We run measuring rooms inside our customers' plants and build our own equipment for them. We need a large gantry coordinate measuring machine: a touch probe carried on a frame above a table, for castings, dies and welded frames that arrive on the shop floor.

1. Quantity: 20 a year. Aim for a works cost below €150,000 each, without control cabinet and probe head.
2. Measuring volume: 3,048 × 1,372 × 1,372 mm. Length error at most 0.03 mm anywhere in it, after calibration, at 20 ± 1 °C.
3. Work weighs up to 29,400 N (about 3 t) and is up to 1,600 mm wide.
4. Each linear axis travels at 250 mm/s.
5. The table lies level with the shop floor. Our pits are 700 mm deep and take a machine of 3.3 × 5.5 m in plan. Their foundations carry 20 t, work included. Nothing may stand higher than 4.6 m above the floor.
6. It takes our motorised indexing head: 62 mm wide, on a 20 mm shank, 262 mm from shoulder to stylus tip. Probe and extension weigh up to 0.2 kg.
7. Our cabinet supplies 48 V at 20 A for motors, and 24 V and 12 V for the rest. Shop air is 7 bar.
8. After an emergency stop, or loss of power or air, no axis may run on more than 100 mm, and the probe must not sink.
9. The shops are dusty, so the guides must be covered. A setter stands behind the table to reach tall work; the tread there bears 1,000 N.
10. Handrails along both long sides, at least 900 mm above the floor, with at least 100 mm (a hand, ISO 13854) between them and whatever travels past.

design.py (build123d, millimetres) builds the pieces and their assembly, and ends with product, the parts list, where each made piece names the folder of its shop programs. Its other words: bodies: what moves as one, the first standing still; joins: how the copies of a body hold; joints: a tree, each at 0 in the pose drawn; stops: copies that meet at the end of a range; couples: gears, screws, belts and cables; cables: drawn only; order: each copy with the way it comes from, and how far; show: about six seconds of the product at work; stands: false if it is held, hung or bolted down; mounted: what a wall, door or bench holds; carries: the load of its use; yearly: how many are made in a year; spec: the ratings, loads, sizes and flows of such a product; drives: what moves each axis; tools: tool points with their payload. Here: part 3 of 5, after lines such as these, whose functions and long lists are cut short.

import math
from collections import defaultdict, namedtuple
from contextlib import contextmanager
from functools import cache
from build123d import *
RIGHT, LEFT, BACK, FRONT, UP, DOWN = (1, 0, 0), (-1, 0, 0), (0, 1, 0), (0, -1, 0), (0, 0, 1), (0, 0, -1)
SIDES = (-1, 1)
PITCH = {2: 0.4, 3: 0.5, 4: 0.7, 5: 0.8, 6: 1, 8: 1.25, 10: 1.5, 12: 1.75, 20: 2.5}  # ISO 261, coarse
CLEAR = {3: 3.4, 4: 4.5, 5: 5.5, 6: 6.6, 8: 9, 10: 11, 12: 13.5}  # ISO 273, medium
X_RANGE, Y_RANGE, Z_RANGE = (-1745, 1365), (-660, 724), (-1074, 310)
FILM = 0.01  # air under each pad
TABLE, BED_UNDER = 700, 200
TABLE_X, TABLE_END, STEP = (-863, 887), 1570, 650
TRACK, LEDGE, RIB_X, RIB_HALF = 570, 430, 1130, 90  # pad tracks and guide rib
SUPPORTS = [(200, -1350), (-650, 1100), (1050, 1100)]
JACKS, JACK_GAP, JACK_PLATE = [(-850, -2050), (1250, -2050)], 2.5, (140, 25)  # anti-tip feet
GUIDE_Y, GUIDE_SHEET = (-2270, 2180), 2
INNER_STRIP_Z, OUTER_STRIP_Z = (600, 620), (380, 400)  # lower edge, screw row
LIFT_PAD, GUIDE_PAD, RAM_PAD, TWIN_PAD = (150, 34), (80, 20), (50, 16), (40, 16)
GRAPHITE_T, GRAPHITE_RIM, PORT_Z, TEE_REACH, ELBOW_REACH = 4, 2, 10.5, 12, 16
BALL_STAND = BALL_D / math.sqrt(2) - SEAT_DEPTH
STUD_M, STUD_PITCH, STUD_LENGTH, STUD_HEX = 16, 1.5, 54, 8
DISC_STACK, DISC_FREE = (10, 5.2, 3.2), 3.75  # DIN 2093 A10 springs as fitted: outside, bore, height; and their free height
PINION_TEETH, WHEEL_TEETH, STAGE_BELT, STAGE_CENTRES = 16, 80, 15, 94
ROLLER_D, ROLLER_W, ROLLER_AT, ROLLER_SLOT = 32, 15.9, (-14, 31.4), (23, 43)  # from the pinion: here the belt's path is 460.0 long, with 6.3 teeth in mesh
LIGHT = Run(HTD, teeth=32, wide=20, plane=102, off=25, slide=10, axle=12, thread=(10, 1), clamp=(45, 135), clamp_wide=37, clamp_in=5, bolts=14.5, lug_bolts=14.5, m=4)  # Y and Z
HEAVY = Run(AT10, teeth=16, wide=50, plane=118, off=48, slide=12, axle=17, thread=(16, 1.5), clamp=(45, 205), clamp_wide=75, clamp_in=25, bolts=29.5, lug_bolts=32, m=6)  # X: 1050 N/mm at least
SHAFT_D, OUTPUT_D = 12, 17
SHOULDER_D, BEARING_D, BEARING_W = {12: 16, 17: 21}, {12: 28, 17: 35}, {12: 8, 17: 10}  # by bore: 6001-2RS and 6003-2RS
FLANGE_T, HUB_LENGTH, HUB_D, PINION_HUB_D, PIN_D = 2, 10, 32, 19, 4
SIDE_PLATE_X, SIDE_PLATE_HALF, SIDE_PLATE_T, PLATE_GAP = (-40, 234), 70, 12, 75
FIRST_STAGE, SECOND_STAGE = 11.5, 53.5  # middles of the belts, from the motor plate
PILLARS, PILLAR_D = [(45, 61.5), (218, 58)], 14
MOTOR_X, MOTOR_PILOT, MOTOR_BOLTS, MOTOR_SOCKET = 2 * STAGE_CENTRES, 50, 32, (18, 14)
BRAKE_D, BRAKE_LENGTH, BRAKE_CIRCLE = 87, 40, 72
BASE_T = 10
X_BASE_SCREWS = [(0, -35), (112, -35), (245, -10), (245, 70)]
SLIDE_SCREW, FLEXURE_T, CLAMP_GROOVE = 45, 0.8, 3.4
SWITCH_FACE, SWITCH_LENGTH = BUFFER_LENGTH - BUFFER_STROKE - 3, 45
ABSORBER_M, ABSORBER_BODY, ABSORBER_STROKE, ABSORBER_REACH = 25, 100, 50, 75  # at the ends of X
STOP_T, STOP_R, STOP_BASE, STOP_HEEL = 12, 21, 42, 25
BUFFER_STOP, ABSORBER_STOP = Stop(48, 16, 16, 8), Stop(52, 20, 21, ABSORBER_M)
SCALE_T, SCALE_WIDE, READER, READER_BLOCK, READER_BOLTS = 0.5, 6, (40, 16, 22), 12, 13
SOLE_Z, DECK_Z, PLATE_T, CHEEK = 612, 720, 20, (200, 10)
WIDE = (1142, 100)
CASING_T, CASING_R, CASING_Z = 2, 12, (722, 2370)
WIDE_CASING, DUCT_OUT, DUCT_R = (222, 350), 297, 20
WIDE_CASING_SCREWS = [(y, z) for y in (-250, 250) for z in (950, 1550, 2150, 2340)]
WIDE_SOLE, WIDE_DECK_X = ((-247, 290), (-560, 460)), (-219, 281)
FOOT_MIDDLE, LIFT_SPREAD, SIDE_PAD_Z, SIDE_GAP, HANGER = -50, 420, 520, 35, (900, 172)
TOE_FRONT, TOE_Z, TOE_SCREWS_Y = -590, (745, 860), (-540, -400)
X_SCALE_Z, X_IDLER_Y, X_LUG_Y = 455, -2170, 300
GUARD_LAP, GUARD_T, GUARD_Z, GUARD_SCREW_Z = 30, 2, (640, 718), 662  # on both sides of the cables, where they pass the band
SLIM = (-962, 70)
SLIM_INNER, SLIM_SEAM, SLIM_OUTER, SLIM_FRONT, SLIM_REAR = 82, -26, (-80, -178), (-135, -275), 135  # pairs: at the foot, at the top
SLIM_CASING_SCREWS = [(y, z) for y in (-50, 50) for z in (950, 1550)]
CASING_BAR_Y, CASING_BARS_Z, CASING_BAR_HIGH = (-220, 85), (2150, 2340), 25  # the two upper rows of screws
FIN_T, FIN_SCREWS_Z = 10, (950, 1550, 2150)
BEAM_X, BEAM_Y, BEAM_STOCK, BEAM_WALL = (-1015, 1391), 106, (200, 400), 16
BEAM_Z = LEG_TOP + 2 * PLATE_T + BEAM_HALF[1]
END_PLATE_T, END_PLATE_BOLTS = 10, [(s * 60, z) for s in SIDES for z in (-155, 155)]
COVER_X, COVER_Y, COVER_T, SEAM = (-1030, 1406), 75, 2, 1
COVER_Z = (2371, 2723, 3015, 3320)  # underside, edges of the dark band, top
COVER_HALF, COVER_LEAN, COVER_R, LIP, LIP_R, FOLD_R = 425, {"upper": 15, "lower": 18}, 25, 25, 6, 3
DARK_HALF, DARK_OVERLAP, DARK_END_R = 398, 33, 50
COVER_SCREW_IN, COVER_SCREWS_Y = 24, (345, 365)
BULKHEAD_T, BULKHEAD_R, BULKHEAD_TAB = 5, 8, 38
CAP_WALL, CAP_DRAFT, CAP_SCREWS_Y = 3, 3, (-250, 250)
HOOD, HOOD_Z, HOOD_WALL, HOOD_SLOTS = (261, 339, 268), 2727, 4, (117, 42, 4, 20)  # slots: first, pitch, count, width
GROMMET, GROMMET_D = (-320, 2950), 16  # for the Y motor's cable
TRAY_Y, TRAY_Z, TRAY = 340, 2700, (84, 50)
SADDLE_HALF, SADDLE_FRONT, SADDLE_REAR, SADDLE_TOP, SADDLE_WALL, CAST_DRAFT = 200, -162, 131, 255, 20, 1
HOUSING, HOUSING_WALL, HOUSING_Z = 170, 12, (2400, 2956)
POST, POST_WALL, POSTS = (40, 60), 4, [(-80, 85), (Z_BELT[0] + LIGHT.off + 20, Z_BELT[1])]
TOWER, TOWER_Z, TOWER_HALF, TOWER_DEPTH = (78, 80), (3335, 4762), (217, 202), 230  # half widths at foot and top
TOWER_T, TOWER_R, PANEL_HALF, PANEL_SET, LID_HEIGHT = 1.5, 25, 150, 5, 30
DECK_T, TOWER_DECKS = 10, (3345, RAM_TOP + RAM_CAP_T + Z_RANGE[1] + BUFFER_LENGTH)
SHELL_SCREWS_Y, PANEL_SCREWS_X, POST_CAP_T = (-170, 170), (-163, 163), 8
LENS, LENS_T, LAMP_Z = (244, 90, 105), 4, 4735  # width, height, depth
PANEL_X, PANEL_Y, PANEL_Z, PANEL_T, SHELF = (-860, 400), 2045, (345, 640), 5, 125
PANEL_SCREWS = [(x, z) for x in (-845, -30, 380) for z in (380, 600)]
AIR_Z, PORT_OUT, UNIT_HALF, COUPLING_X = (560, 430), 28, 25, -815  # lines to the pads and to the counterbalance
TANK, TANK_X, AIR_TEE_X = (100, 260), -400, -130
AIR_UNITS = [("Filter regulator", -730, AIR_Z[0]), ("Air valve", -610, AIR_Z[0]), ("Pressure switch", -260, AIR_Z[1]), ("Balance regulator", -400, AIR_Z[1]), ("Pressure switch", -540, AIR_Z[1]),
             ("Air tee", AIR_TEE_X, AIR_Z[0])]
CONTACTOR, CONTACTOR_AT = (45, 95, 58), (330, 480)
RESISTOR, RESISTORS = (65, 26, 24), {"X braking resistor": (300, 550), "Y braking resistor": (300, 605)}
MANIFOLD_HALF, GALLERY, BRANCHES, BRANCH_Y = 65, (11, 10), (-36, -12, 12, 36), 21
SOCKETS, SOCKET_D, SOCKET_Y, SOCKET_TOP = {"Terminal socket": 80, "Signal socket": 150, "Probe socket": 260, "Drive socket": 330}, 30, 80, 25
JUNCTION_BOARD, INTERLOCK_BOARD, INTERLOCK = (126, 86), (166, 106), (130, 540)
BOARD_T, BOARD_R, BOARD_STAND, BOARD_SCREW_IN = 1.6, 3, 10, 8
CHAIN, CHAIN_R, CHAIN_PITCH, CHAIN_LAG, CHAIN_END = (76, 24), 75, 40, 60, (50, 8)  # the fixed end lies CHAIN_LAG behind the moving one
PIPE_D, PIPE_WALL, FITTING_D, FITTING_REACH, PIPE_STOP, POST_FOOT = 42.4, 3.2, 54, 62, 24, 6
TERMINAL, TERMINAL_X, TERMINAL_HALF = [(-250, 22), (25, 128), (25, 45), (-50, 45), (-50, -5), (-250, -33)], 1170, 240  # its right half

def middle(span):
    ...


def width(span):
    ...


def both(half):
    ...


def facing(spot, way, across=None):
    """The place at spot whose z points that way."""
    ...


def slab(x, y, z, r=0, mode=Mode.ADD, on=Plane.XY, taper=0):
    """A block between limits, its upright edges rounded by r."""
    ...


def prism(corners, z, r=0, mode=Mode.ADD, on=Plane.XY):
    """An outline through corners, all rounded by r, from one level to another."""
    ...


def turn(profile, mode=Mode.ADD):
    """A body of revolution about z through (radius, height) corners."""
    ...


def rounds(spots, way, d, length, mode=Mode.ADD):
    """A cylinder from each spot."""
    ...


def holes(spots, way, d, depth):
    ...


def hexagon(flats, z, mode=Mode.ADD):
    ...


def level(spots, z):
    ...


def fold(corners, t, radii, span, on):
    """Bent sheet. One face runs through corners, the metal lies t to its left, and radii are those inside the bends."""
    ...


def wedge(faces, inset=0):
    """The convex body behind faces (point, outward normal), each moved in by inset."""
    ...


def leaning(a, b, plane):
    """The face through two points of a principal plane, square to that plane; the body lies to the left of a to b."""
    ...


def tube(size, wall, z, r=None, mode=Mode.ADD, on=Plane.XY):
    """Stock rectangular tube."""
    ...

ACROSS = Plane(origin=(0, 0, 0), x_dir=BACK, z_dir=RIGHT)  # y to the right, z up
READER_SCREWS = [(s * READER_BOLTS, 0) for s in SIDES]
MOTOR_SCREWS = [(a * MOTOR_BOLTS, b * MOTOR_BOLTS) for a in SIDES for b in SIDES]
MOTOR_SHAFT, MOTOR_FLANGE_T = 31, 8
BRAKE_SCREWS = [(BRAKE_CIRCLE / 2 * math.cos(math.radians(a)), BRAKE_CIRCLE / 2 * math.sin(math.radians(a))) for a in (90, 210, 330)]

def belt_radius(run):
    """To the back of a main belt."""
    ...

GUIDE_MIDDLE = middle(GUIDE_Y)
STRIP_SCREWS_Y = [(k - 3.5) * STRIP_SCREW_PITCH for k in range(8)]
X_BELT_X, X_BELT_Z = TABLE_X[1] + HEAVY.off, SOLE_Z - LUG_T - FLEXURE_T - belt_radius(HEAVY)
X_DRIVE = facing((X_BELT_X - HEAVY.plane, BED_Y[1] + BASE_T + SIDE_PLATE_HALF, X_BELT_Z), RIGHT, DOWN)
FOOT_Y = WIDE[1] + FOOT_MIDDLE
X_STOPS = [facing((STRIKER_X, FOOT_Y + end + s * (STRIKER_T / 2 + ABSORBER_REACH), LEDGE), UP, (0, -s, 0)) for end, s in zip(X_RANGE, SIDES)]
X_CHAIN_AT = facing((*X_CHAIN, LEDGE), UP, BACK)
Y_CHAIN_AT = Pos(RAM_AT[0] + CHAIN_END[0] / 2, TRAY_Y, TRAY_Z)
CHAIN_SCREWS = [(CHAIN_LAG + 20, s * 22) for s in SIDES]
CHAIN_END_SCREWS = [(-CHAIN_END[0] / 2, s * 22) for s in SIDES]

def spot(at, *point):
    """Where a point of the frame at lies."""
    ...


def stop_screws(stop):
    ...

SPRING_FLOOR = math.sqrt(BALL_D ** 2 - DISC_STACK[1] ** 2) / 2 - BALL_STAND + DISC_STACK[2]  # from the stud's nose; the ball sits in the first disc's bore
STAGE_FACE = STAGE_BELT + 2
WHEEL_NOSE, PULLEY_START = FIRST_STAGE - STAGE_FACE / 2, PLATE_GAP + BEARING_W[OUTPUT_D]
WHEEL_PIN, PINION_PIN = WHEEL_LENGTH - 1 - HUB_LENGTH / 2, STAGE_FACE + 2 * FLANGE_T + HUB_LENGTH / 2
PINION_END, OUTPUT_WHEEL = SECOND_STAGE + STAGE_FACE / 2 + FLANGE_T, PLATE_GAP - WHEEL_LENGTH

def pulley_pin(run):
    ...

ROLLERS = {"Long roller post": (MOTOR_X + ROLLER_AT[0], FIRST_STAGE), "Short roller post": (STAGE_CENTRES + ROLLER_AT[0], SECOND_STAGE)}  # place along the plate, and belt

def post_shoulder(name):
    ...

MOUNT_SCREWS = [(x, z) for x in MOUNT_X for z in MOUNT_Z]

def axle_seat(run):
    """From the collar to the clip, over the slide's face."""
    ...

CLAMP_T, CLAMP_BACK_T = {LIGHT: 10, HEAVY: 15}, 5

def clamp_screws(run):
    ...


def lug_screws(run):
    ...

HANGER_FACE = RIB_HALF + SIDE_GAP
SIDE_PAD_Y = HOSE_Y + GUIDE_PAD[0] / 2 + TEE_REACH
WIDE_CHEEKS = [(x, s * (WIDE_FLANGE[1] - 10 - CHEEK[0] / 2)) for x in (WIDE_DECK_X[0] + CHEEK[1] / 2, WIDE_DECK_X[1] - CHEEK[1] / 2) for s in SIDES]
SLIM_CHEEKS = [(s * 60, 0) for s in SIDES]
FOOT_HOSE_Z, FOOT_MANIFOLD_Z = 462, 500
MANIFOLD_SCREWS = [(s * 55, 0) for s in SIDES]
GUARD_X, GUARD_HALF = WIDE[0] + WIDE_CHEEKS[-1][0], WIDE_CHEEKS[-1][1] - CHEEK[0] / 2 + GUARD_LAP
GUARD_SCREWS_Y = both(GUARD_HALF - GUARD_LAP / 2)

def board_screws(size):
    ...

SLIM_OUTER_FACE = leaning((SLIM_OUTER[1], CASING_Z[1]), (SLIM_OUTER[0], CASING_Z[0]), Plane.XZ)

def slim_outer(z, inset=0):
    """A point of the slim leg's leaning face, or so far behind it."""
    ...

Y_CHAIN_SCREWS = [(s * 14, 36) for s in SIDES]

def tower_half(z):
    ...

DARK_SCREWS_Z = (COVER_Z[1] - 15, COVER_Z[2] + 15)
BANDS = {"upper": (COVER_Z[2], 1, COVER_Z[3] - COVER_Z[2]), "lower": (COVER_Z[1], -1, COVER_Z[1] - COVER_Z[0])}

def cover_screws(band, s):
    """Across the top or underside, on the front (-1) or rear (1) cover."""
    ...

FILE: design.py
HOOD_BOSSES = [(-DARK_HALF + y, HOOD_Z + z) for y in (22, HOOD[1] - 41) for z in (10, HOOD[2] - 10)]
TRAY_SCREWS = [(TRAY_Y - COVER_Y + s * 22, TRAY_Z - 22) for s in SIDES]


def cap_screws(side):
    """On a bulkhead, from the covers' middle."""
    heights = [lip + way * high / 2 for lip, way, high in BANDS.values()] + ([middle(COVER_Z[1:3])] if side == "left" else [])
    return [(y, z) for z in heights for y in CAP_SCREWS_Y]


@cache
def make_bulkhead(side):
    """Bolted to the beam's end; its tabs carry the long covers. Its outer face is x = 0, and z runs from the beam's axis."""
    s, t = (1 if side == "left" else -1), BULKHEAD_T
    inward, edge = (s, 0, 0), DARK_HALF - COVER_T
    bottom, top = COVER_Z[0] + COVER_T - BEAM_Z, COVER_Z[3] - COVER_T - BEAM_Z

    def tab(at, way, span, on):
        fold([(0, at - way * 30), (0, at), (s * BULKHEAD_TAB, at)][::-s * way], t, [BULKHEAD_R], span, on)

    def through(spots, d):
        holes([(0, y, z - BEAM_Z) for y, z in spots], inward, d, t)

    with BuildPart() as plate:
        slab(both(edge - 2 * t - 4), (bottom + 2 * t + 4, top - 2 * t - 4), (0, s * t), 10, on=ACROSS)
        for way in SIDES:
            tab(way * edge, way, (DARK_SCREWS_Z[0] - 10 - BEAM_Z, DARK_SCREWS_Z[1] + 10 - BEAM_Z), Plane.XY)
            holes([(s * COVER_SCREW_IN, way * edge, z - BEAM_Z) for z in DARK_SCREWS_Z], (0, -way, 0), 5, t)
            tab(bottom, -1, sorted(-way * (y + grow) for y, grow in zip(COVER_SCREWS_Y, both(12))), Plane.XZ)
        tab(top, 1, both(COVER_SCREWS_Y[1] + 12), Plane.XZ)
        for band, z, way in (("upper", top, DOWN), ("lower", bottom, UP)):
            holes([(s * COVER_SCREW_IN, y, z) for half in SIDES for y in cover_screws(band, half)], way, 5, t)
        through([(BEAM_Y - COVER_Y + y, BEAM_Z + z) for y, z in END_PLATE_BOLTS], CLEAR[8])
        through(cap_screws(side) + TRAY_SCREWS, 5)
        windows = [(both(190), (2420, 2590)), (both(190), (3070, 3260))]
        if side == "left":
            windows.append(((-200, -62), (2680, 2960)))  # for the tensioner's key
        else:
            windows.append(((-218, -65), (2745, 2912)))  # for the Y drive
            through(HOOD_BOSSES, CLEAR[4])
            through([GROMMET], GROMMET_D)
        for y, z in windows:
            slab(y, [v - BEAM_Z for v in z], (0, s * t), 12, Mode.SUBTRACT, ACROSS)
    return plate.part


def make_grommet():
    r, t = GROMMET_D / 2, BULKHEAD_T
    with BuildPart() as grommet:
        turn([(4.1, -t - 2), (r, -t - 2), (r + 1.5, -t), (r, -t), (r, 0), (r + 3, 0), (r + 3, 2), (4.1, 2)])
    return grommet.part


def make_hood():
    """Over the Y motor, with four grooves and cooling slots; its rim is x = 0 and its front y = 0."""
    (long, deep, high), t, (first, pitch, count, wide) = HOOD, HOOD_WALL, HOOD_SLOTS
    with BuildPart() as hood:
        slab((0, deep), (0, high), (0, long), 10, on=ACROSS)
        fillet(hood.faces().sort_by(Axis.X)[-1].edges(), 5)
        slab((t, deep - t), (t, high - t), (0, long - t), 6, Mode.SUBTRACT, ACROSS)
        for k in range(count):
            x = (first + k * pitch - wide / 2 - 3, first + k * pitch + wide / 2 - 3)
            tube((deep + 4, high + 4), 4, x, 12, Mode.SUBTRACT, Plane(origin=(0, deep / 2, high / 2), x_dir=BACK, z_dir=RIGHT))
            slab(x, (0, 30), (0, high / 2), mode=Mode.SUBTRACT)
        bosses = [(0, y + DARK_HALF, z - HOOD_Z) for y, z in HOOD_BOSSES]
        rounds(bosses, RIGHT, 15, 20)
        holes(bosses, RIGHT, 3.3, 16)
    return hood.part


def make_tray():
    """The Y cable chain lies in it."""
    half, (wide, high), t = width(COVER_X) / 2 - BULKHEAD_T, TRAY, COVER_T
    with BuildPart() as tray:
        fold([(-wide / 2, high), (-wide / 2, -t), (wide / 2, -t), (wide / 2, high)], t, [FOLD_R] * 2, both(half - 10), ACROSS)
        fold([(half, -34), (half, 0), (-half, 0), (-half, -34)], t, [FOLD_R] * 2, both(wide / 2 - 8), Plane.XZ)
        holes([spot(Y_CHAIN_AT, x, y, 0) - Vector(middle(COVER_X), TRAY_Y, TRAY_Z) for x, y in CHAIN_SCREWS], DOWN, CLEAR[5], t)
        for s in SIDES:
            holes([(s * half, y + COVER_Y - TRAY_Y, z - TRAY_Z) for y, z in TRAY_SCREWS], (-s, 0, 0), CLEAR[5], t)
    return tray.part


# ---------------------------------------------------------------- covers of the legs

CASING_HEIGHT = width(CASING_Z)
CASING_BAR_SCREWS = [(y, z) for y in CASING_BAR_Y for z in CASING_BARS_Z]


def make_wide_casing():
    x, y = WIDE_CASING
    with BuildPart() as casing:
        fold([(x, y), (-x, y), (-x, -y), (x, -y)], CASING_T, [CASING_R - CASING_T] * 2, (0, CASING_HEIGHT), Plane.XY)
        slab(both(x), (-y, CASING_R + 4 - y), (0, DECK_Z + PLATE_T + 2 - CASING_Z[0]), mode=Mode.SUBTRACT)  # over the deck's arms
        holes([(-x, v, z - CASING_Z[0]) for v, z in WIDE_CASING_SCREWS], RIGHT, CLEAR[5], CASING_T)
    return casing.part


def make_duct():
    """The dark side of the wide leg, behind which the cables rise."""
    x, y = WIDE_CASING[0] + SEAM, WIDE_CASING[1]
    with BuildPart() as duct:
        fold([(x, -y), (DUCT_OUT, -y), (DUCT_OUT, y), (x, y)], CASING_T, [DUCT_R - CASING_T] * 2, (0, CASING_HEIGHT), Plane.XY)
        holes([(DUCT_OUT, v, z - CASING_Z[0]) for v, z in WIDE_CASING_SCREWS], LEFT, CLEAR[5], CASING_T)
    return duct.part


def make_toe():
    """Over the front lift pad's stud."""
    half, back, t = CASING_T - WIDE_DECK_X[0], -WIDE_CASING[1] - SEAM, CASING_T
    low, high = (z - CASING_Z[0] for z in TOE_Z)
    slope = Plane(origin=(0, back - 4, high), x_dir=RIGHT, z_dir=(0, TOE_FRONT - back + 4, low - high))
    run = math.hypot(TOE_FRONT - back + 4, high - low)
    with BuildPart() as toe:
        fold([(half, -200), (half, 0), (-half, 0), (-half, -200)], t, [4, 4], (0, run - 12), slope)
        slab(both(half), (TOE_FRONT, back), (0, high + 1), mode=Mode.INTERSECT)
        fold([(back - 4, high), (TOE_FRONT, low), (TOE_FRONT, 0)], t, [4], both(half - 8), ACROSS)
        for s in SIDES:
            holes([(s * half, y, DECK_Z + PLATE_T / 2 + 2 - CASING_Z[0]) for y in TOE_SCREWS_Y], (-s, 0, 0), CLEAR[5], t)
    return toe.part


@cache
def make_slim_casing(half):
    """The "inner" or the "outer" half of the slim leg, which narrows toward its foot."""
    front = leaning((SLIM_FRONT[1], CASING_Z[1]), (SLIM_FRONT[0], CASING_Z[0]), ACROSS)
    faces = [SLIM_OUTER_FACE, front, ((SLIM_INNER, 0, 0), RIGHT), ((0, SLIM_REAR, 0), BACK), ((0, 0, CASING_Z[0] - 50), DOWN), ((0, 0, CASING_Z[1] + 50), UP)]
    faces = [(Vector(point) - Vector(0, 0, CASING_Z[0]), normal) for point, normal in faces]
    with BuildPart() as casing:
        for inset, mode in ((0, Mode.ADD), (CASING_T, Mode.SUBTRACT)):
            with BuildPart(mode=mode) as body:
                add(wedge(faces, inset))
                fillet(body.edges().filter_by(lambda e: e.length > CASING_HEIGHT), CASING_R - inset)
        x = (SLIM_SEAM + SEAM, 200) if half == "inner" else (-200, SLIM_SEAM - SEAM)
        slab(x, both(400), (0, CASING_HEIGHT), mode=Mode.INTERSECT)
        if half == "inner":
            holes([(SLIM_INNER, y, z - CASING_Z[0]) for y, z in SLIM_CASING_SCREWS + CASING_BAR_SCREWS], LEFT, CLEAR[5], CASING_T)
        else:
            holes([slim_outer(z) - Vector(0, 0, CASING_Z[0]) for z in FIN_SCREWS_Z], -SLIM_OUTER_FACE[1], CLEAR[5], CASING_T)
    return casing.part


# ---------------------------------------------------------------- covers of the tower

TOWER_HEIGHT, TOWER_TOP = width(TOWER_Z), TOWER_Z[1] + LID_HEIGHT
DECK_SCREWS_Z = [z + DECK_T / 2 for z in TOWER_DECKS]
LENS_SCREWS = [(s * 80, 80 - TOWER_DEPTH) for s in SIDES]
LID_SCREWS = [(x - TOWER[0], y - TOWER[1]) for x, y in POSTS]


def make_tower_shell():
    """A pale side of the tower; the two lean together."""
    lean = Plane(origin=(TOWER_HALF[0], 0, 0), x_dir=(TOWER_HEIGHT, 0, -width(TOWER_HALF)), z_dir=(width(TOWER_HALF), 0, TOWER_HEIGHT))
    with BuildPart() as shell:
        fold([(-100, -TOWER_DEPTH), (0, -TOWER_DEPTH), (0, TOWER_DEPTH), (-100, TOWER_DEPTH)], TOWER_T, [TOWER_R - TOWER_T] * 2, (-10, TOWER_HEIGHT + 10), lean)
        slab((PANEL_HALF, 300), both(300), (0, TOWER_HEIGHT - SEAM), mode=Mode.INTERSECT)
        holes([(tower_half(z) + 1, y, z - TOWER_Z[0]) for y in SHELL_SCREWS_Y for z in DECK_SCREWS_Z], LEFT, CLEAR[5], 2 + TOWER_T)
    return shell.part


@cache
def make_tower_panel(lamp):
    """Grey, set back between the shells, which hide its screws; y is up."""
    with BuildPart() as panel:
        slab(both(PANEL_SCREWS_X[1] + 10), (0, TOWER_HEIGHT - SEAM), (0, TOWER_T), 2)
        holes([(x, z - TOWER_Z[0], 0) for x in PANEL_SCREWS_X for z in DECK_SCREWS_Z], UP, CLEAR[5], TOWER_T)
        if lamp:
            holes([(0, LAMP_Z - TOWER_Z[0], 0)], UP, 16.3, TOWER_T)
    return panel.part


def lid_body(inset, past=0):
    with BuildPart() as body:
        grow = past * math.tan(math.radians(3)) - inset
        slab(both(TOWER_HALF[1] + grow), both(TOWER_DEPTH + grow), (-past, LID_HEIGHT - inset), TOWER_R + grow, taper=3)
        fillet(body.faces().sort_by(Axis.Z)[-1].edges(), 18 - inset)
        flank, top = inset * math.tan(math.radians(15)), LID_HEIGHT - inset
        slab(both(150 - flank), (50 + flank, 190 - flank), (top, top + 4), 30 - flank, taper=60)  # a crown stiffens it
    return body.part


def make_tower_lid():
    with BuildPart() as lid:
        add(lid_body(0))
        add(lid_body(CAP_WALL, 5), mode=Mode.SUBTRACT)
        holes(level(LID_SCREWS + LENS_SCREWS, LID_HEIGHT), DOWN, CLEAR[5], CAP_WALL)
    return lid.part


def make_lens():
    """Orange acrylic over the lamp that warns of a moving machine; it lies on the lid, at z = 0."""
    (wide, high, deep), front = LENS, -TOWER_DEPTH - 4 - LENS_T
    with BuildPart() as lens:
        fold([(front + deep, LENS_T), (front, LENS_T), (front, LENS_T - high)], LENS_T, [5], both(wide / 2), ACROSS)
        holes(level(LENS_SCREWS, 0), UP, CLEAR[5], LENS_T)
    return lens.part


# ---------------------------------------------------------------- air supply, boards and cable chains

UNIT_SCREWS = [(s * (UNIT_HALF + 8), s * 16) for s in SIDES]
TANK_SCREWS = [(a * (TANK[1] / 2 - 30), b * (TANK[0] / 2 + 8)) for a in SIDES for b in SIDES]
SOCKET_SCREWS = [(a * 17, b * 17) for a in SIDES for b in SIDES]
RESISTOR_SCREWS = [(s * 17.5, s * 18.5) for s in SIDES]


def make_service_panel():
    """Behind the bed: air units, braking circuit and interlock board on its face, y = 0, and the cabinet's sockets in its shelf."""
    t = PANEL_T
    with BuildPart() as panel:
        fold([(-t, width(PANEL_Z)), (-t, 0), (SHELF, 0)], t, [t], PANEL_X, ACROSS)
        units = [(x + u, z + v) for _, x, z in AIR_UNITS for u, v in UNIT_SCREWS] + [(TANK_X + u, AIR_Z[0] + v) for u, v in TANK_SCREWS]
        units += [(CONTACTOR_AT[0] + u, CONTACTOR_AT[1] + v) for u, v in UNIT_SCREWS]
        small = [(INTERLOCK[0] + u, INTERLOCK[1] + v) for u, v in board_screws(INTERLOCK_BOARD)] + [(x + u, z + v) for x, z in RESISTORS.values() for u, v in RESISTOR_SCREWS]
        for d, spots in ((CLEAR[6], PANEL_SCREWS), (5, units), (4, small)):
            holes([(x, 0, z - PANEL_Z[0]) for x, z in spots], FRONT, d, t)
        holes([(x, SOCKET_Y, 0) for x in SOCKETS.values()], UP, SOCKET_D + 0.5, t)
        holes([(x + u, SOCKET_Y + v, 0) for x in SOCKETS.values() for u, v in SOCKET_SCREWS], UP, 4, t)
        holes([(COUPLING_X, PORT_OUT, 0)], UP, 16.5, t)
    return panel.part

@cache
def make_air_unit(kind):
    """A "filter" regulator, a "regulator", a "valve", a pressure "switch" or a "tee", all with ports for 8 mm hose. Its back is y = 0, and the air runs along x."""
    hose, top = 8, (0, PORT_OUT, 22)
    with BuildPart() as unit:
        slab(both(UNIT_HALF + 16), (0, 4), both(24))
        slab(both(UNIT_HALF), (4, 50), both(22), 4)
        rounds([(-UNIT_HALF - 12, PORT_OUT, 0)], RIGHT, hose + 6, 2 * UNIT_HALF + 24)
        if kind == "filter":
            rounds([(0, PORT_OUT, -22)], DOWN, 40, 95)  # bowl
        if kind in ("filter", "regulator"):
            rounds([top], UP, 34, 45)  # knob
            rounds([(0, 50, 0)], BACK, 40, 20)  # gauge
        elif kind == "tee":
            rounds([(0, PORT_OUT, 0)], DOWN, hose + 6, 34)
            holes([(0, PORT_OUT, 0)], DOWN, hose + 0.2, 34)
        else:
            slab(both(15), (PORT_OUT - 15, PORT_OUT + 15), (22, 60), 3 if kind == "valve" else 14)
        holes([(-UNIT_HALF - 12, PORT_OUT, 0)], RIGHT, hose + 0.2, 2 * UNIT_HALF + 24)
        holes([(x, 0, z) for x, z in UNIT_SCREWS], BACK, CLEAR[5], 4)
    return unit.part


def make_contactor():
    """Pulled in, it joins the X and Y motors to their amplifiers; dropped, to their braking resistors. Its back is y = 0."""
    wide, deep, high = CONTACTOR
    with BuildPart() as contactor:
        slab(both(UNIT_HALF + 16), (0, 4), both(24))
        slab(both(wide / 2), (4, deep), both(high / 2), 2)
        holes([(x, 0, z) for x, z in UNIT_SCREWS], BACK, CLEAR[5], 4)
    return contactor.part


RESISTOR_END = RESISTOR[0] / 2 + 11


@cache
def make_resistor():
    """Wire-wound, in an aluminium case, with a terminal at each end. Its back is y = 0."""
    long, deep, high = RESISTOR
    with BuildPart() as resistor:
        slab(both(long / 2), (0, 3), both(high))
        slab(both(long / 2), (3, deep), both(high / 2))
        rounds([(-RESISTOR_END, deep / 2, 0)], RIGHT, 4, 2 * RESISTOR_END)
        holes([(x, 0, z) for x, z in RESISTOR_SCREWS], BACK, CLEAR[4], 3)
    return resistor.part


def make_reservoir():
    """Keeps the pads afloat while the axes stop."""
    (d, long), axis = TANK, TANK[0] / 2 + 2
    with BuildPart() as tank:
        rounds([(-long / 2, axis, 0)], RIGHT, d, long)
        fillet(tank.edges().filter_by(GeomType.CIRCLE), 12)
        for x in {x for x, _ in TANK_SCREWS}:
            slab((x - 10, x + 10), (0, 4), both(d / 2 + 16))
        rounds([(-long / 2 - 12, PORT_OUT, 0)], RIGHT, 14, long + 24)
        holes([(4 - long / 2, axis, 0)], RIGHT, d - 14, long - 8)
        holes([(-long / 2 - 12, PORT_OUT, 0)], RIGHT, 8.2, long + 24)
        holes([(x, 0, z) for x, z in TANK_SCREWS], BACK, CLEAR[5], 4)
    return tank.part


def make_manifold():
    """The main hose runs through it; its four branches close when they are empty."""
    with BuildPart() as block:
        slab(both(MANIFOLD_HALF), (-7, BRANCH_Y), (0, 2 * GALLERY[1]), 2)
        holes([(-MANIFOLD_HALF, *GALLERY)], RIGHT, 8.2, 2 * MANIFOLD_HALF)
        holes([(x, BRANCH_Y, GALLERY[1]) for x in BRANCHES], FRONT, 4.2, BRANCH_Y - GALLERY[0])
        holes(level(MANIFOLD_SCREWS, 0), UP, CLEAR[5], 2 * GALLERY[1])
    return block.part


def make_air_coupling():
    """A quick coupling below the shelf, z = 0, and an M16 x 1.5 bulkhead thread above it."""
    with BuildPart() as coupling:
        turn([(0, -42), (12, -42), (12, -8), (8, -8), (8, 22), (0, 22)])
        hexagon(24, (-8, 0))
        holes([(0, 0, -42)], UP, 8.2, 64)
    return coupling.part


@cache
def make_socket():
    """A round flange socket for the cabinet's cable, which comes from below."""
    with BuildPart() as socket:
        rounds([(0, 0, -24)], UP, SOCKET_D, 24 + SOCKET_TOP)
        slab(both(22), both(22), (-3, 0), 4)
        holes([(0, 0, -24)], UP, SOCKET_D - 5, 14)
        slab(both(1.5), (9, SOCKET_D / 2 - 1), (-24, -10))  # key
        holes(level(SOCKET_SCREWS, 0), DOWN, CLEAR[4], 3)
    return socket.part


@cache
def make_board(size):
    """The bare interlock or junction board."""
    with BuildPart() as board:
        slab(both(size[0] / 2), both(size[1] / 2), (0, BOARD_T), BOARD_R)
        holes(level(board_screws(size), 0), UP, 4.3, BOARD_T)
    return board.part


CHAIN_TOP = 2 * CHAIN_R + CHAIN[1]


@cache
def make_chain(run):
    """A cable chain whose upper run ends at x = 0; its links are drawn as one, as they lie."""
    (wide, high), axis = CHAIN, CHAIN_R + CHAIN[1] / 2
    links = [Pos(x, 0, high / 2) for x in range(CHAIN_LAG - 20, -run, -CHAIN_PITCH)] + [Pos(x, 0, CHAIN_TOP - high / 2) for x in range(-20, -run, -CHAIN_PITCH)]
    links += [Pos(-run, 0, axis) * Rot(0, 15 + 30 * k, 0) * Pos(0, 0, -CHAIN_R) for k in range(6)]
    with BuildPart() as chain:
        with BuildSketch(Plane.XZ):
            with BuildLine():
                Line((CHAIN_LAG, high / 2), (-run, high / 2))
                ThreePointArc((-run, high / 2), (-run - CHAIN_R, axis), (-run, axis + CHAIN_R))
                Line((-run, axis + CHAIN_R), (0, axis + CHAIN_R))
            trace(line_width=high)
        extrude(amount=wide / 2, both=True)
        slab((-run - CHAIN_TOP, CHAIN_LAG), both(wide / 2 - 6), (0, CHAIN_TOP), mode=Mode.SUBTRACT)
        with Locations(*[link * Pos(0, 0, s * (high / 2 - 2)) for link in links for s in SIDES]):
            Box(16, wide - 2, 3)  # cross bars
        slab((CHAIN_LAG - 10, CHAIN_LAG + 35), both(wide / 2), (0, 3))
        holes(level(CHAIN_SCREWS, 0), UP, CLEAR[5], 3)
    return chain.part


def make_chain_end():
    with BuildPart() as end:
        slab((-CHAIN_END[0], 0), both(CHAIN[0] / 2), (CHAIN_TOP, CHAIN_TOP + CHAIN_END[1]), 3)
        holes(level(CHAIN_END_SCREWS, CHAIN_TOP), UP, 5, CHAIN_END[1])
    return end.part


def make_chain_bracket():
    """Takes the Y chain's end; it lies on the saddle's back, y = 0, and z runs from the beam's axis."""
    reach, under = TRAY_Y - BEAM_Y - SADDLE_REAR - SADDLE_WALL, TRAY_Z + CHAIN_TOP + CHAIN_END[1] - BEAM_Z
    with BuildPart() as bracket:
        fold([(4, Y_CHAIN_SCREWS[0][1] - 12), (4, under), (reach + CHAIN[0] / 2, under)], 4, [4], both(CHAIN_END[0] / 2), ACROSS)
        holes([(x, 0, z) for x, z in Y_CHAIN_SCREWS], BACK, CLEAR[6], 4)
        holes([(0, reach + y, under) for _, y in CHAIN_END_SCREWS], UP, CLEAR[5], 4)
    return bracket.part


# ---------------------------------------------------------------- railings and terminal

@cache
def make_pipe(length):
    with BuildPart() as pipe:
        rounds([(0, 0, 0)], UP, PIPE_D, length)
        holes([(0, 0, 0)], UP, PIPE_D - 2 * PIPE_WALL, length)
    return pipe.part


@cache
def make_fitting(through, *ways):
    """A clamp fitting on a post, which ends in it or goes through; each socket has its set screw."""
    with BuildPart() as fitting:
        if through:
            rounds([(0, 0, -FITTING_D / 2 - 4)], UP, FITTING_D + 2, FITTING_D + 8)
        else:
            Sphere(FITTING_D / 2 + 1)
        sockets = ways if through else (*ways, DOWN)
        for way in sockets:
            out = FRONT if way == DOWN else DOWN
            rounds([(0, 0, 0)], way, FITTING_D, FITTING_REACH)
            rounds([Vector(way) * (FITTING_REACH - 14)], out, 18, FITTING_D / 2 + 6)
            holes([Vector(way) * (FITTING_REACH - 14) + Vector(out) * (FITTING_D / 2 + 2)], out, 8, 4)
        for way in sockets:
            holes([Vector(way) * PIPE_STOP], way, PIPE_D, FITTING_REACH)
        if through:
            holes([(0, 0, -FITTING_D)], UP, PIPE_D, 2 * FITTING_D)
    return fitting.part


def make_floor_flange():
    with BuildPart() as flange:
        turn([(0, 0), (65, 0), (65, 9), (FITTING_D / 2 + 4, 14), (FITTING_D / 2, 85), (PIPE_D / 2, 85), (PIPE_D / 2, POST_FOOT), (0, POST_FOOT)])
        holes([(s * 50, 0, 0) for s in SIDES], UP, 12, 14)
    return flange.part


DESK = Plane(origin=(0, *TERMINAL[0]), x_dir=RIGHT, z_dir=(0, TERMINAL[0][1] - TERMINAL[1][1], TERMINAL[1][0] - TERMINAL[0][0]))
RAIL_CLAMPS, CLAMP_FOOT = both(170), 26
TERMINAL_SCREWS = [(x + s * CLAMP_FOOT, 0) for x in RAIL_CLAMPS for s in SIDES]
DISPLAY, BEZEL, STOP_BUTTON = ((-125, 160), (125, 230)), 12, (202, 200)
END_CHEEK, TRIMS, TRIM_WIDE, PILOT_LAMPS = (14, 3), (13, 275), 13, [(x, 258) for x in (-82, -64, -46)]  # the cheeks' width, and how far they stand proud


def make_rail_clamp():
    """A split collar with a flat foot."""
    foot = TERMINAL[2][1]
    with BuildPart() as clamp:
        rounds([(-15, 0, 0)], RIGHT, FITTING_D, 30)
        slab(both(15), both(12), (-FITTING_D / 2 - 14, foot))
        slab(both(35), both(12), (foot - 6, foot), 4)
        holes([(-15, 0, 0)], RIGHT, PIPE_D, 30)
        slab(both(15), both(1), (-FITTING_D, 0), mode=Mode.SUBTRACT)
        rounds([(0, -18, -FITTING_D / 2 - 6)], BACK, 10, 6)
        rounds([(0, -12, -FITTING_D / 2 - 6)], BACK, 6, 24)
        holes([(s * CLAMP_FOOT, 0, foot) for s in SIDES], DOWN, CLEAR[6], 6)
    return clamp.part


def make_terminal():
    """The operator's desk; it sits over the top rail, which runs along x."""
    with BuildPart() as case:
        prism(TERMINAL[::-1], both(TERMINAL_HALF), 8, on=ACROSS)
        for x in (-TERMINAL_HALF, TERMINAL_HALF - END_CHEEK[0]):
            with BuildSketch(ACROSS.offset(x)) as cheek:
                Polygon(*TERMINAL[::-1], align=None)
                fillet(cheek.vertices(), 8)
                offset(amount=END_CHEEK[1])
            extrude(amount=END_CHEEK[0], dir=RIGHT)
        holes(level(TERMINAL_SCREWS, TERMINAL[2][1]), UP, 6, 14)
        slab(*DISPLAY, (-3, 0), 4, Mode.SUBTRACT, DESK)
    return case.part


def make_display():
    with BuildPart() as display:
        slab(*DISPLAY, (-3, -1), 4, on=DESK)
    return display.part


def make_bezel():
    with BuildPart() as bezel:
        slab(*[(low - BEZEL, high + BEZEL) for low, high in DISPLAY], (0, 2), 6, on=DESK)
        slab(*DISPLAY, (0, 2), 4, Mode.SUBTRACT, DESK)
    return bezel.part


def make_trim():
    """A bright strip along the desk's upper or lower edge."""
    with BuildPart() as trim:
        slab(both(TERMINAL_HALF - END_CHEEK[0] - SEAM), both(TRIM_WIDE / 2), (0, 3))
        fillet(trim.edges().filter_by(Axis.X).group_by(Axis.Z)[-1], 2)
    return trim.part


def make_pilot_lamp():
    with BuildPart() as lamp:
        slab(both(5), both(4), (0, 2), 1)
    return lamp.part


@cache
def make_keypad(x, y, columns, rows, pitch):
    with BuildPart() as keypad:
        with BuildSketch(DESK):
            with Locations((x, y)):
                Rectangle(columns * pitch, rows * pitch)
        extrude(amount=0.5)
        with BuildSketch(DESK):
            with Locations((x, y)):
                with GridLocations(pitch, pitch, columns, rows):
                    Rectangle(pitch - 5, pitch - 5)
        extrude(amount=3)
    return keypad.part


def make_stop_button():
    """On the terminal."""
    with BuildPart() as button:
        with Locations(DESK.location * Pos(*STOP_BUTTON, 0)):
            Cylinder(11, 14, align=(Align.CENTER, Align.CENTER, Align.MIN))
            with Locations((0, 0, 19)):
                Cone(20, 16, 10)
    return button.part


# ---------------------------------------------------------------- where each copy goes, and in which order

places, bodies, order, joins, joints, couples, stops, drives = defaultdict(list), defaultdict(list), [], [], [], [], [], []
benches = [order]
SCREWS, THREADS = {}, defaultdict(list)
RUNS, BEARING, CLIP = {"X": HEAVY, "Y": LIGHT, "Z": LIGHT}, {12: "Bearing", 17: "Large bearing"}, {12: "E-clip", 17: "Large E-clip"}
PIN_LENGTH = {"Short pin": 18, "Long pin": 30}


def fit(name, body, *where):
    """Adds copies of a piece to a body, and gives their names."""
    names = [f"{name}-{len(places[name]) + k + 1}" for k in range(len(where))]
    places[name] += where
    bodies[body] += names
    return names


def heading(at, way):
    return tuple(round(v, 6) for v in spot(at, *way) - at.position)


def step(names, way, travel=None):
    """They come from that way, or without a travel along a path of several moves."""
    benches[-1].append({"put": list(names), **({"from": list(way), "travel": travel} if travel else {"path": way})})
    return names


def put(name, body, where, way, travel=None, on=(), how="weld"):
    """Fits one copy or several in one step, and joins them to the copies that they lie on."""
    names = step(fit(name, body, *(where if isinstance(where, list) else [where])), way, travel)
    joins.extend([copy, other, how] for copy in names for other in on)
    return names


def wind(name, body, where, how="wound"):
    names = fit(name, body, where)
    benches[-1].append({"put": names, "in_place": how})
    return names


@contextmanager
def aside(name, way, travel=None):
    """What is put inside is built on the bench, and then goes in as one."""
    benches.append([])
    yield
    steps = benches.pop()
    benches[-1].append({"group": name, "steps": steps})
    step(["@" + name], way, travel)


def screw(size, body, at, spots, out, way_in=None):
    """Screws of (kind, thread, length) whose heads bear at spots of the frame at and look out that way; way_in leads to a covered place."""
    name = f"{size[0].capitalize()} screw M{size[1]}x{size[2]}"
    SCREWS[name] = size
    way, travel = heading(at, out), size[2] + 5
    return put(name, body, [at * facing(point, out) for point in spots], *([[list(Vector(way) * travel), *way_in]] if way_in else (way, travel)))


def spacers(m, length, body, at, spots, out):
    return put(f"Spacer M{m}x{length}", body, [at * facing(point, out) for point in spots], heading(at, out), 15)


def thread(male, d, start, way, length, pitch=None):
    return {"male": male, "d": d, "pitch": pitch or PITCH[d], "from": list(start), "to": list(Vector(start) + Vector(way) * length)}


def tap(host, at, d, depth, pitch=None):
    """Notes the thread by which a piece takes another made one, or a fine-threaded one: down the z of the frame at."""
    local = places[host][-1].inverse() * at
    entry = thread(False, d, [round(v, 3) for v in local.position], heading(local, DOWN), depth, pitch)
    if entry not in THREADS[host]:
        THREADS[host].append(entry)


def hinge(name, on, at):
    joints.append({"name": name, "type": "hinge", "on": on, "moves": name, "at": list(at.position), "axis": heading(at, UP)})


def sized(run, name):
    """A main drive's piece, by the belt that it is for."""
    return name if run is LIGHT else "Heavy " + name.lower()


def bearing(name, at, inner, outer, way):
    return step(fit(name + " inner ring", inner, at) + fit(name + " outer ring", outer, at), way, 25)


def cross_pin(name, body, at, z, hub):
    return put(name, body, at * facing((0, -PIN_LENGTH[name] / 2, z), BACK), heading(at, BACK), 40, hub, "press")


def elbow(body, at, inlet, name="Hose elbow"):
    """Ends a hose that comes from the side inlet."""
    out = heading(at, RIGHT)
    put(name, body, facing(at.position, Vector(inlet).cross(Vector(out)), out), out, 10)


def pad(name, size, body, at, way, travel, inlet=None):
    """An air pad with its ball, slid onto a guide face: z of the frame leaves that face, and x points to the hose."""
    at = at * Pos(0, 0, FILM)
    with aside(f"{name} {len(places[name + ' cap']) + 1}", way, travel):
        cap = put(name + " cap", body, at, heading(at, UP), 10)
        put(name + " face", body, at, heading(at, DOWN), 10, cap, "glue")
        port = at * Pos(size[0] / 2, 0, PORT_Z)
        elbow(body, port, inlet) if inlet else put("Hose tee", body, port, heading(at, RIGHT), 10)
        put("Pivot ball", body, at * Pos(0, 0, size[1] + BALL_STAND), heading(at, UP), 15)


def stud(size, body, at, host, wall, springs):
    """Screwed through a wall of host, whose outer face lies so far from the guide face, and locked by its nut; springs is "Heavy", "Light" or None."""
    if not (host == "Pad hanger" and springs):  # the two hangers are alike
        tap(host, at * Pos(0, 0, wall), STUD_M, HOUSING_WALL if host == "Ram housing" else PLATE_T, STUD_PITCH)
    out, nose = heading(at, UP), FILM + size[1] + 2 * BALL_STAND
    if springs:
        put(springs + " disc springs", body, at * Pos(0, 0, nose + SPRING_FLOOR - DISC_STACK[2]), out, wall - nose + 5)
    put("Sprung stud" if springs else "Fixed stud", body, at * Pos(0, 0, nose), out, wall - nose + 2)
    put("Thin nut M16", body, at * Pos(0, 0, wall), out, nose + STUD_LENGTH - wall + 2)


def roller(name, body, at, post, shaft, pinion, belt):
    """A ball bearing on its post, slid against the back of a stage belt and clamped in the output plate's slot."""
    foot = at * facing((ROLLERS[post][0], ROLLER_AT[1], PLATE_GAP), DOWN, RIGHT)
    seat, out = foot * Pos(0, 0, post_shoulder(post)), heading(foot, UP)
    hinge(name, body, seat)
    with aside(name, heading(at, BACK), 70):
        put(post, body, foot, out, 10)
        rings = bearing("Roller", seat, body, name, out)
        put(CLIP[SHAFT_D], body, seat * Pos(0, 0, ROLLER_W), heading(foot, LEFT), 20)
    put("Washer M8", body, foot * facing((0, 0, -SIDE_PLATE_T), DOWN), heading(at, UP), 10)
    screw(("cap", 8, 25), body, foot, [(0, 0, -SIDE_PLATE_T - 1.6)], DOWN)
    couples.append({"follows": name, "drive": shaft, "between": rings[1:] + pinion, "belt": belt[0], "crossed": True})


def reducer(axis, body, at):
    """Motor and two belt stages between two plates. Gives the drive pulley."""
    run, up, down = RUNS[axis], heading(at, UP), heading(at, DOWN)
    output, lay, rotor = (f"{axis} {shaft}" for shaft in ("output", "layshaft", "rotor"))
    middle_at, motor_at = at * Pos(STAGE_CENTRES, 0, 0), at * Pos(MOTOR_X, 0, -SIDE_PLATE_T)
    over, shafts = Rot(0, 180, 0), ((OUTPUT_D, at, output), (SHAFT_D, middle_at, lay))
    for name, where in ((output, at), (lay, middle_at), (rotor, motor_at)):
        hinge(name, body, where)
    put("Motor plate", body, at, up, 20)
    for d, where, name in shafts:
        bearing(BEARING[d], where * Pos(0, 0, -BEARING_W[d]), name, body, up)
    with aside(lay, up, 60):
        layshaft = put("Layshaft", lay, middle_at, up, 10)
        second_pinion = put("Pinion", lay, middle_at * Pos(0, 0, PINION_END) * over, down, 110)
        cross_pin("Short pin", lay, middle_at, PINION_END - PINION_PIN, second_pinion + layshaft)
        first_wheel = put("Wheel", lay, middle_at, down, 80)
        cross_pin("Long pin", lay, middle_at, WHEEL_PIN, first_wheel + layshaft)
    with aside(output, up, 60):
        output_shaft = put(sized(run, "Output shaft"), output, at, up, 10)
        second_wheel = put("Output wheel", output, at * Pos(0, 0, OUTPUT_WHEEL), up, 125)
        cross_pin("Long pin", output, at, OUTPUT_WHEEL + WHEEL_PIN, second_wheel + output_shaft)
    motor, top = "Large motor" if axis == "X" else "Small motor", FIRST_STAGE + STAGE_FACE / 2 + FLANGE_T + SIDE_PLATE_T
    with aside(rotor, down, 50):
        unit = step(fit(motor, body, motor_at * Rot(0, 0, 90 * (axis == "Y"))) + fit(motor + " shaft", rotor, motor_at), down, 10)  # its socket looks up
        first_pinion = put("Pinion", rotor, motor_at * Pos(0, 0, top) * over, up, 40)
        cross_pin("Short pin", rotor, motor_at, top - PINION_PIN, first_pinion + unit[1:])
    screw(("cap", 5, 20), body, motor_at, level(MOTOR_SCREWS, -MOTOR_FLANGE_T), DOWN)
    first_belt = wind("Stage belt", body, middle_at * Pos(0, 0, FIRST_STAGE))
    second_belt = wind("Stage belt", body, at * Pos(0, 0, SECOND_STAGE))
    put("Pillar", body, [at * Pos(x, y, 0) for x, y in PILLARS], up, 80)
    screw(("cap", 6, 25), body, at, level(PILLARS, -SIDE_PLATE_T), DOWN)
    with aside(f"{axis} output plate", up, 90):
        put("Output plate", body, at * Pos(0, 0, PLATE_GAP), up, 10)
        for d, where, name in shafts:
            bearing(BEARING[d], where * Pos(0, 0, PLATE_GAP), name, body, down)
    screw(("cap", 6, 25), body, at, level(PILLARS, PLATE_GAP + SIDE_PLATE_T), UP)
    roller(f"{axis} first roller", body, at, "Long roller post", rotor, first_pinion, first_belt)
    roller(f"{axis} second roller", body, at, "Short roller post", lay, second_pinion, second_belt)
    pulley = put(sized(run, "Drive pulley"), output, at * Pos(0, 0, PULLEY_START), up, 80)
    cross_pin("Long pin", output, at, pulley_pin(run), pulley + output_shaft)
    couples.append({"follows": lay, "drive": output, "between": second_pinion + second_wheel, "belt": second_belt[0]})
    couples.append({"follows": rotor, "drive": lay, "between": first_pinion + first_wheel, "belt": first_belt[0]})
    # 0.8 or 0.32 N m at 3000 rpm, through 25:1 at 90%, on a pitch radius of 25.5, give 700 or 280 N; at 700 N the second belt pulls 280 of its 550 N
    rated, peak = (500, 700) if axis == "X" else (280, 560)
    # X and Y bear no weight, and need no holding brake: their motors brake them on the resistors
    drives.append({"joint": axis, "by": unit, "rated": rated, "peak": peak, "speed": 250, "brake": axis == "Z"})
    if axis == "Z":
        brake_at = middle_at * Pos(0, 0, -SIDE_PLATE_T)
        put("Key", lay, middle_at, heading(at, RIGHT), 10)
        brake = step(fit("Brake", body, brake_at) + fit("Brake hub", lay, brake_at), down, 40)
        joins.append([brake[1], layshaft[0], "press"])
        screw(("cap", 4, 50), body, brake_at, level(BRAKE_SCREWS, -BRAKE_LENGTH), DOWN)
    return pulley


def base(name, body, at):
    """The plate under a reducer."""
    plate = put(name, body, at * facing((0, -SIDE_PLATE_HALF - BASE_T, 0), BACK, RIGHT), heading(at, FRONT), 20)
    return plate


def base_screws(body, at):
    screw(("countersunk", 6, 25), body, at, [(x, -SIDE_PLATE_HALF - BASE_T, z) for x, z in MOUNT_SCREWS], FRONT)


def tensioner(axis, body, at, bolt):
    """The return pulley on its slide; x of the frame points away from the drive. Gives the idler."""
    run, up, name = RUNS[axis], heading(at, UP), f"{axis} idler"
    face, (collar, clip), slide = at * Pos(0, 0, run.slide), axle_seat(run), sized(run, "Tensioner slide")
    hinge(name, body, at)
    with aside(axis + " tensioner", up, 60):
        put(slide, body, at, up, 10)
        tap(slide, face, run.thread[0], run.slide, run.thread[1])
        put(sized(run, "Idler axle"), body, face, up, 20)
        with aside(name, up, 70):
            idler = put(sized(run, "Idler"), name, at * Pos(0, 0, run.off), up, 10)
            bearing(BEARING[run.axle], face * Pos(0, 0, collar), body, name, heading(at, DOWN))
            bearing(BEARING[run.axle], face * Pos(0, 0, clip - BEARING_W[run.axle]), body, name, up)
        put(CLIP[run.axle], body, face * Pos(0, 0, clip), heading(at, LEFT), 25)
    bolts = [(s * SLIDE_SCREW, 0) for s in SIDES]
    put("Washer M8", body, [face * Pos(x, y, 0) for x, y in bolts], up, 30)
    screw(("cap", 8, bolt), body, face, level(bolts, 1.6), UP)
    screw(("set", 5, 25), body, at, [(SLIDE_SCREW + 4 + 25, 0, run.slide / 2)], RIGHT)
    return idler


def flexure(axis, body, at):
    """On its lug; the frame lies on the belt's back, with x along it."""
    run = RUNS[axis]
    put(sized(run, "Flexure"), body, at, heading(at, DOWN), 10)
    screw(("cap", run.m, 10 if run is LIGHT else 12), body, at, level(lug_screws(run), 0), DOWN)


def main_belt(axis, body, moving, drive, idler_at, clamp_at, pulley, idler, way_in):
    """Lays the belt round drive pulley and idler, and clamps its ends to the flexure."""
    run = RUNS[axis]
    start, end = spot(drive, 0, 0, run.plane), spot(idler_at, 0, 0, run.off)
    BELT_CENTRES[axis] = (end - start).length
    belt = wind(axis + " belt", body, facing(start, heading(drive, UP), end - start))
    plate = put(sized(run, "Clamp plate"), moving, clamp_at * Pos(0, 0, -run.belt.back), [list(Vector(heading(clamp_at, DOWN)) * 3), *way_in])
    put(sized(run, "Clamp back"), moving, clamp_at * Pos(0, 0, FLEXURE_T), [list(Vector(heading(clamp_at, UP)) * 3), *way_in])
    screw(("cap", run.m, 20), moving, clamp_at, level(clamp_screws(run), FLEXURE_T + CLAMP_BACK_T), UP, way_in)
    sense = Vector(heading(drive, UP)).cross(Vector(heading(clamp_at, UP))).dot(Vector(heading(clamp_at, RIGHT)))
    couples.append({"follows": axis + " output", "drive": axis, "ratio": sense * 360 / (run.teeth * run.belt.pitch), "between": pulley + plate, "belt": belt[0]})
    couples.append({"follows": axis + " idler", "drive": axis + " output", "between": idler + pulley, "belt": belt[0]})


def end_stop(body, host, at, buffer, switch, way, wall, stop=BUFFER_STOP):
    """A buffer or shock absorber and a limit switch, screwed into host at two spots of a frame. Gives the first."""
    tap(host, at * facing(switch, way), 12, wall, 1)
    put("Limit switch", body, at * facing(switch, way), heading(at, way), SWITCH_LENGTH)
    if stop is BUFFER_STOP:
        return put("Buffer", body, at * facing(buffer, way), heading(at, way), 15)
    tap(host, at * facing(buffer, way), ABSORBER_M, wall, 1.5)
    return put("Shock absorber", body, at * facing(buffer, way), heading(at, way), ABSORBER_BODY)


def stop_bracket(name, stop, body, at):
    put(name, body, at, heading(at, UP), 80)
    screw(("cap", 8, 25), body, at, level(stop_screws(stop), STOP_T), UP)
    return end_stop(body, name, at, (0, -stop.spread, stop.height), (0, stop.spread, stop.height), RIGHT, STOP_T, stop)


def reader(body, at, block, travel):
    """Behind a wall whose inner face the frame lies on; x runs along the scale."""
    if block:
        put("Reader block", body, at, heading(at, RIGHT), travel)
    put("Scale reader", body, at * Pos(0, 0, -READER_BLOCK * block), heading(at, RIGHT), travel)
    screw(("cap", 4, 40 if block else 20), body, at, level(READER_SCREWS, PLATE_T if block else HOUSING_WALL), UP)


def dowels(at, spots, seat):
    put("Dowel", "bridge", [at * Pos(x, y, 2 - PLATE_T) for x, y in spots], UP, 45, seat, "press")


def board(name, size, body, at):
    spacers(4, BOARD_STAND, body, at, level(board_screws(size), 0), UP)
    put(name, body, at * Pos(0, 0, BOARD_STAND), heading(at, UP), 20)
    screw(("cap", 4, 8), body, at, level(board_screws(size), BOARD_STAND + BOARD_T), UP)


def manifold(body, at):
    block = put("Air manifold", body, at, heading(at, UP), 30)
    screw(("cap", 5, 30), body, at, level(MANIFOLD_SCREWS, 2 * GALLERY[1]), UP)
    return block


HERE = Location()
BELT_CENTRES = {}
SCALE_LENGTH = {"Long scale": width(X_RANGE) + 2 * ABSORBER_STROKE + 40, "Short scale": width(Y_RANGE) + 96}
COVER_SCREW = ("button", 5, 10)

# Screws of the drives, belt clamps and stops go in with threadlocker, and air fittings and the gland with sealant.

# Bed and X axis
supports = put("Vibration support", "bed", [Pos(x, y, 0) for x, y in SUPPORTS], UP, 300)
jacks = put("Jack plate", "bed", [Pos(x, y, 0) for x, y in JACKS], UP, 100)
tap("Jack plate", Pos(*JACKS[-1], JACK_PLATE[1]), 20, JACK_PLATE[1])
JACK_HEAD = BED_UNDER - JACK_GAP - 12.5
put("Nut M20", "bed", [Pos(x, y, JACK_PLATE[1]) for x, y in JACKS], UP, 100)
screw(("hexagon", 20, 180), "bed", HERE, level(JACKS, JACK_HEAD), UP)
bed = put("Granite bed", "bed", HERE, UP, 800, supports, "rests")
X_READER = facing((RIB_X + HANGER_FACE, FOOT_Y + SIDE_PAD_Y, X_SCALE_Z), RIGHT, BACK)  # at the outer hanger's end, where the outer strip lays it bare
put("Long scale", "bed", facing((RIB_X + RIB_HALF, X_READER.position.Y + middle(X_RANGE), X_SCALE_Z), RIGHT, BACK), RIGHT, 30, bed, "glue")
with aside("X drive", BACK, 200):
    x_pulley = reducer("X", "bed", X_DRIVE)
    base("X drive base", "bed", X_DRIVE)
    base_screws("bed", X_DRIVE)
screw(("cap", 8, 25), "bed", X_DRIVE, [(x, -SIDE_PLATE_HALF, z) for x, z in X_BASE_SCREWS], BACK)
X_IDLER = facing((TABLE_X[1], X_IDLER_Y, X_BELT_Z), RIGHT, FRONT)
x_idler = tensioner("X", "bed", X_IDLER, 30)
x_buffers = [stop_bracket("Absorber bracket", ABSORBER_STOP, "bed", at) for at in X_STOPS]
STRIPS = [Pos(x, GUIDE_MIDDLE, TABLE) * Rot(0, 0, turned) for x, turned in ((TABLE_X[0], 180), (TABLE_X[1], 0))]
for at in STRIPS:
    put("Inner strip", "bed", at, UP, 150)
    screw(("button", 6, 12), "bed", at, [(GUIDE_SHEET, y, INNER_STRIP_Z[1] - TABLE) for y in STRIP_SCREWS_Y], RIGHT)
put("X cable chain", "bed", X_CHAIN_AT, UP, 300)
screw(("button", 5, 12), "bed", X_CHAIN_AT, level(CHAIN_SCREWS, 3), UP)

# Feet on their pads
WIDE_AT, SLIM_AT = Pos(*WIDE, 0), Pos(*SLIM, 0)
LIFT_PADS = [facing((RIB_X, FOOT_Y + s * LIFT_SPREAD, TRACK), UP, (0, -s, 0)) for s in SIDES] + [facing((*SLIM, TRACK), UP, BACK)]
SIDE_PADS = {(side, s): facing((RIB_X + side * RIB_HALF, FOOT_Y + s * SIDE_PAD_Y, SIDE_PAD_Z), (side, 0, 0), (0, -s, 0)) for side in SIDES for s in SIDES}
X_CLAMP = facing((X_BELT_X, WIDE[1] + X_LUG_Y, X_BELT_Z + belt_radius(HEAVY)), UP, BACK)
FOOT_MANIFOLD = facing((RIB_X + HANGER_FACE + PLATE_T, FOOT_Y, FOOT_MANIFOLD_Z), RIGHT, FRONT)
for at in LIFT_PADS[:2]:
    pad("Lift pad", LIFT_PAD, "bridge", at, UP, 200)
pad("Lift pad", LIFT_PAD, "bridge", LIFT_PADS[2], LEFT, 200, RIGHT)
with aside("wide foot", [[0, 0, 70], [28, 0, 0], [0, 0, 330]]):
    wide_sole = put("Wide sole", "bridge", WIDE_AT * Pos(0, 0, SOLE_Z), UP, 10)
    hangers = put("Pad hanger", "bridge", [facing((x, FOOT_Y, SOLE_Z), RIGHT, BACK) for x in (RIB_X - HANGER_FACE - PLATE_T, RIB_X + HANGER_FACE)], DOWN, 50, wide_sole)
    striker = put("Striker", "bridge", facing((RIB_X - HANGER_FACE - PLATE_T, FOOT_Y, LEDGE + ABSORBER_STOP.height), FRONT, RIGHT), LEFT, 50, hangers[:1])
    put("Heavy drive lug", "bridge", X_CLAMP * Pos(0, 0, FLEXURE_T), DOWN, 50, wide_sole)
    cheeks = put("Foot cheek", "bridge", [WIDE_AT * facing((x, y, SOLE_Z + PLATE_T), RIGHT, BACK) for x, y in WIDE_CHEEKS], UP, 50, wide_sole)
    wide_deck = put("Wide deck", "bridge", WIDE_AT * Pos(0, 0, DECK_Z), UP, 50, cheeks)
    GUARD_AT, GUARD_FACE = facing((GUARD_X, WIDE[1], GUARD_SCREW_Z), RIGHT, BACK), CHEEK[1] / 2 + GUARD_T
    for s in SIDES:
        put("Cable guard", "bridge", GUARD_AT * Pos(0, 0, s * (GUARD_FACE - GUARD_T / 2)), (s, 0, 0), 20)
    screw(("button", 5, 20), "bridge", GUARD_AT, [(y, 0, GUARD_FACE) for y in GUARD_SCREWS_Y], UP)
    put("Nut M5", "bridge", [GUARD_AT * facing((y, 0, -GUARD_FACE), DOWN) for y in GUARD_SCREWS_Y], LEFT, 20)
    flexure("X", "bridge", X_CLAMP)
    manifold("bridge", FOOT_MANIFOLD)
    put("Chain end", "bridge", X_CHAIN_AT, DOWN, 20)
    screw(("cap", 5, 25), "bridge", X_CHAIN_AT, level(CHAIN_END_SCREWS, SOLE_Z + PLATE_T - LEDGE), UP)
reader("bridge", X_READER, True, 150)
with aside("slim foot", [[0, 0, 20], [-300, 0, 0]]):
    slim_sole = put("Slim sole", "bridge", SLIM_AT * Pos(0, 0, SOLE_Z), UP, 10)
    cheeks = put("Foot cheek", "bridge", [SLIM_AT * facing((x, y, SOLE_Z + PLATE_T), RIGHT, BACK) for x, y in SLIM_CHEEKS], UP, 50, slim_sole)
    put("Hose guard", "bridge", SLIM_AT * Pos(SLIM_CHEEKS[1][0], CHEEK[0] / 2, SOLE_Z + PLATE_T), BACK, 50, cheeks[1:])
    slim_deck = put("Slim deck", "bridge", SLIM_AT * Pos(0, 0, DECK_Z), UP, 50, cheeks)
for at, host in zip(LIFT_PADS, ("Wide sole", "Wide sole", "Slim sole")):
    stud(LIFT_PAD, "bridge", at, host, SOLE_Z + PLATE_T - TRACK, None)
for (side, s), at in SIDE_PADS.items():
    pad("Guide pad", GUIDE_PAD, "bridge", at, (0, s, 0), 250, UP if side < 0 else None)
    stud(GUIDE_PAD, "bridge", at, "Pad hanger", SIDE_GAP + PLATE_T, "Heavy" if side < 0 else None)  # the outer studs square the bridge
main_belt("X", "bed", "bridge", X_DRIVE, X_IDLER, X_CLAMP, x_pulley, x_idler, [[0, 130, 0], [66, 0, 0], [0, 0, 300]])
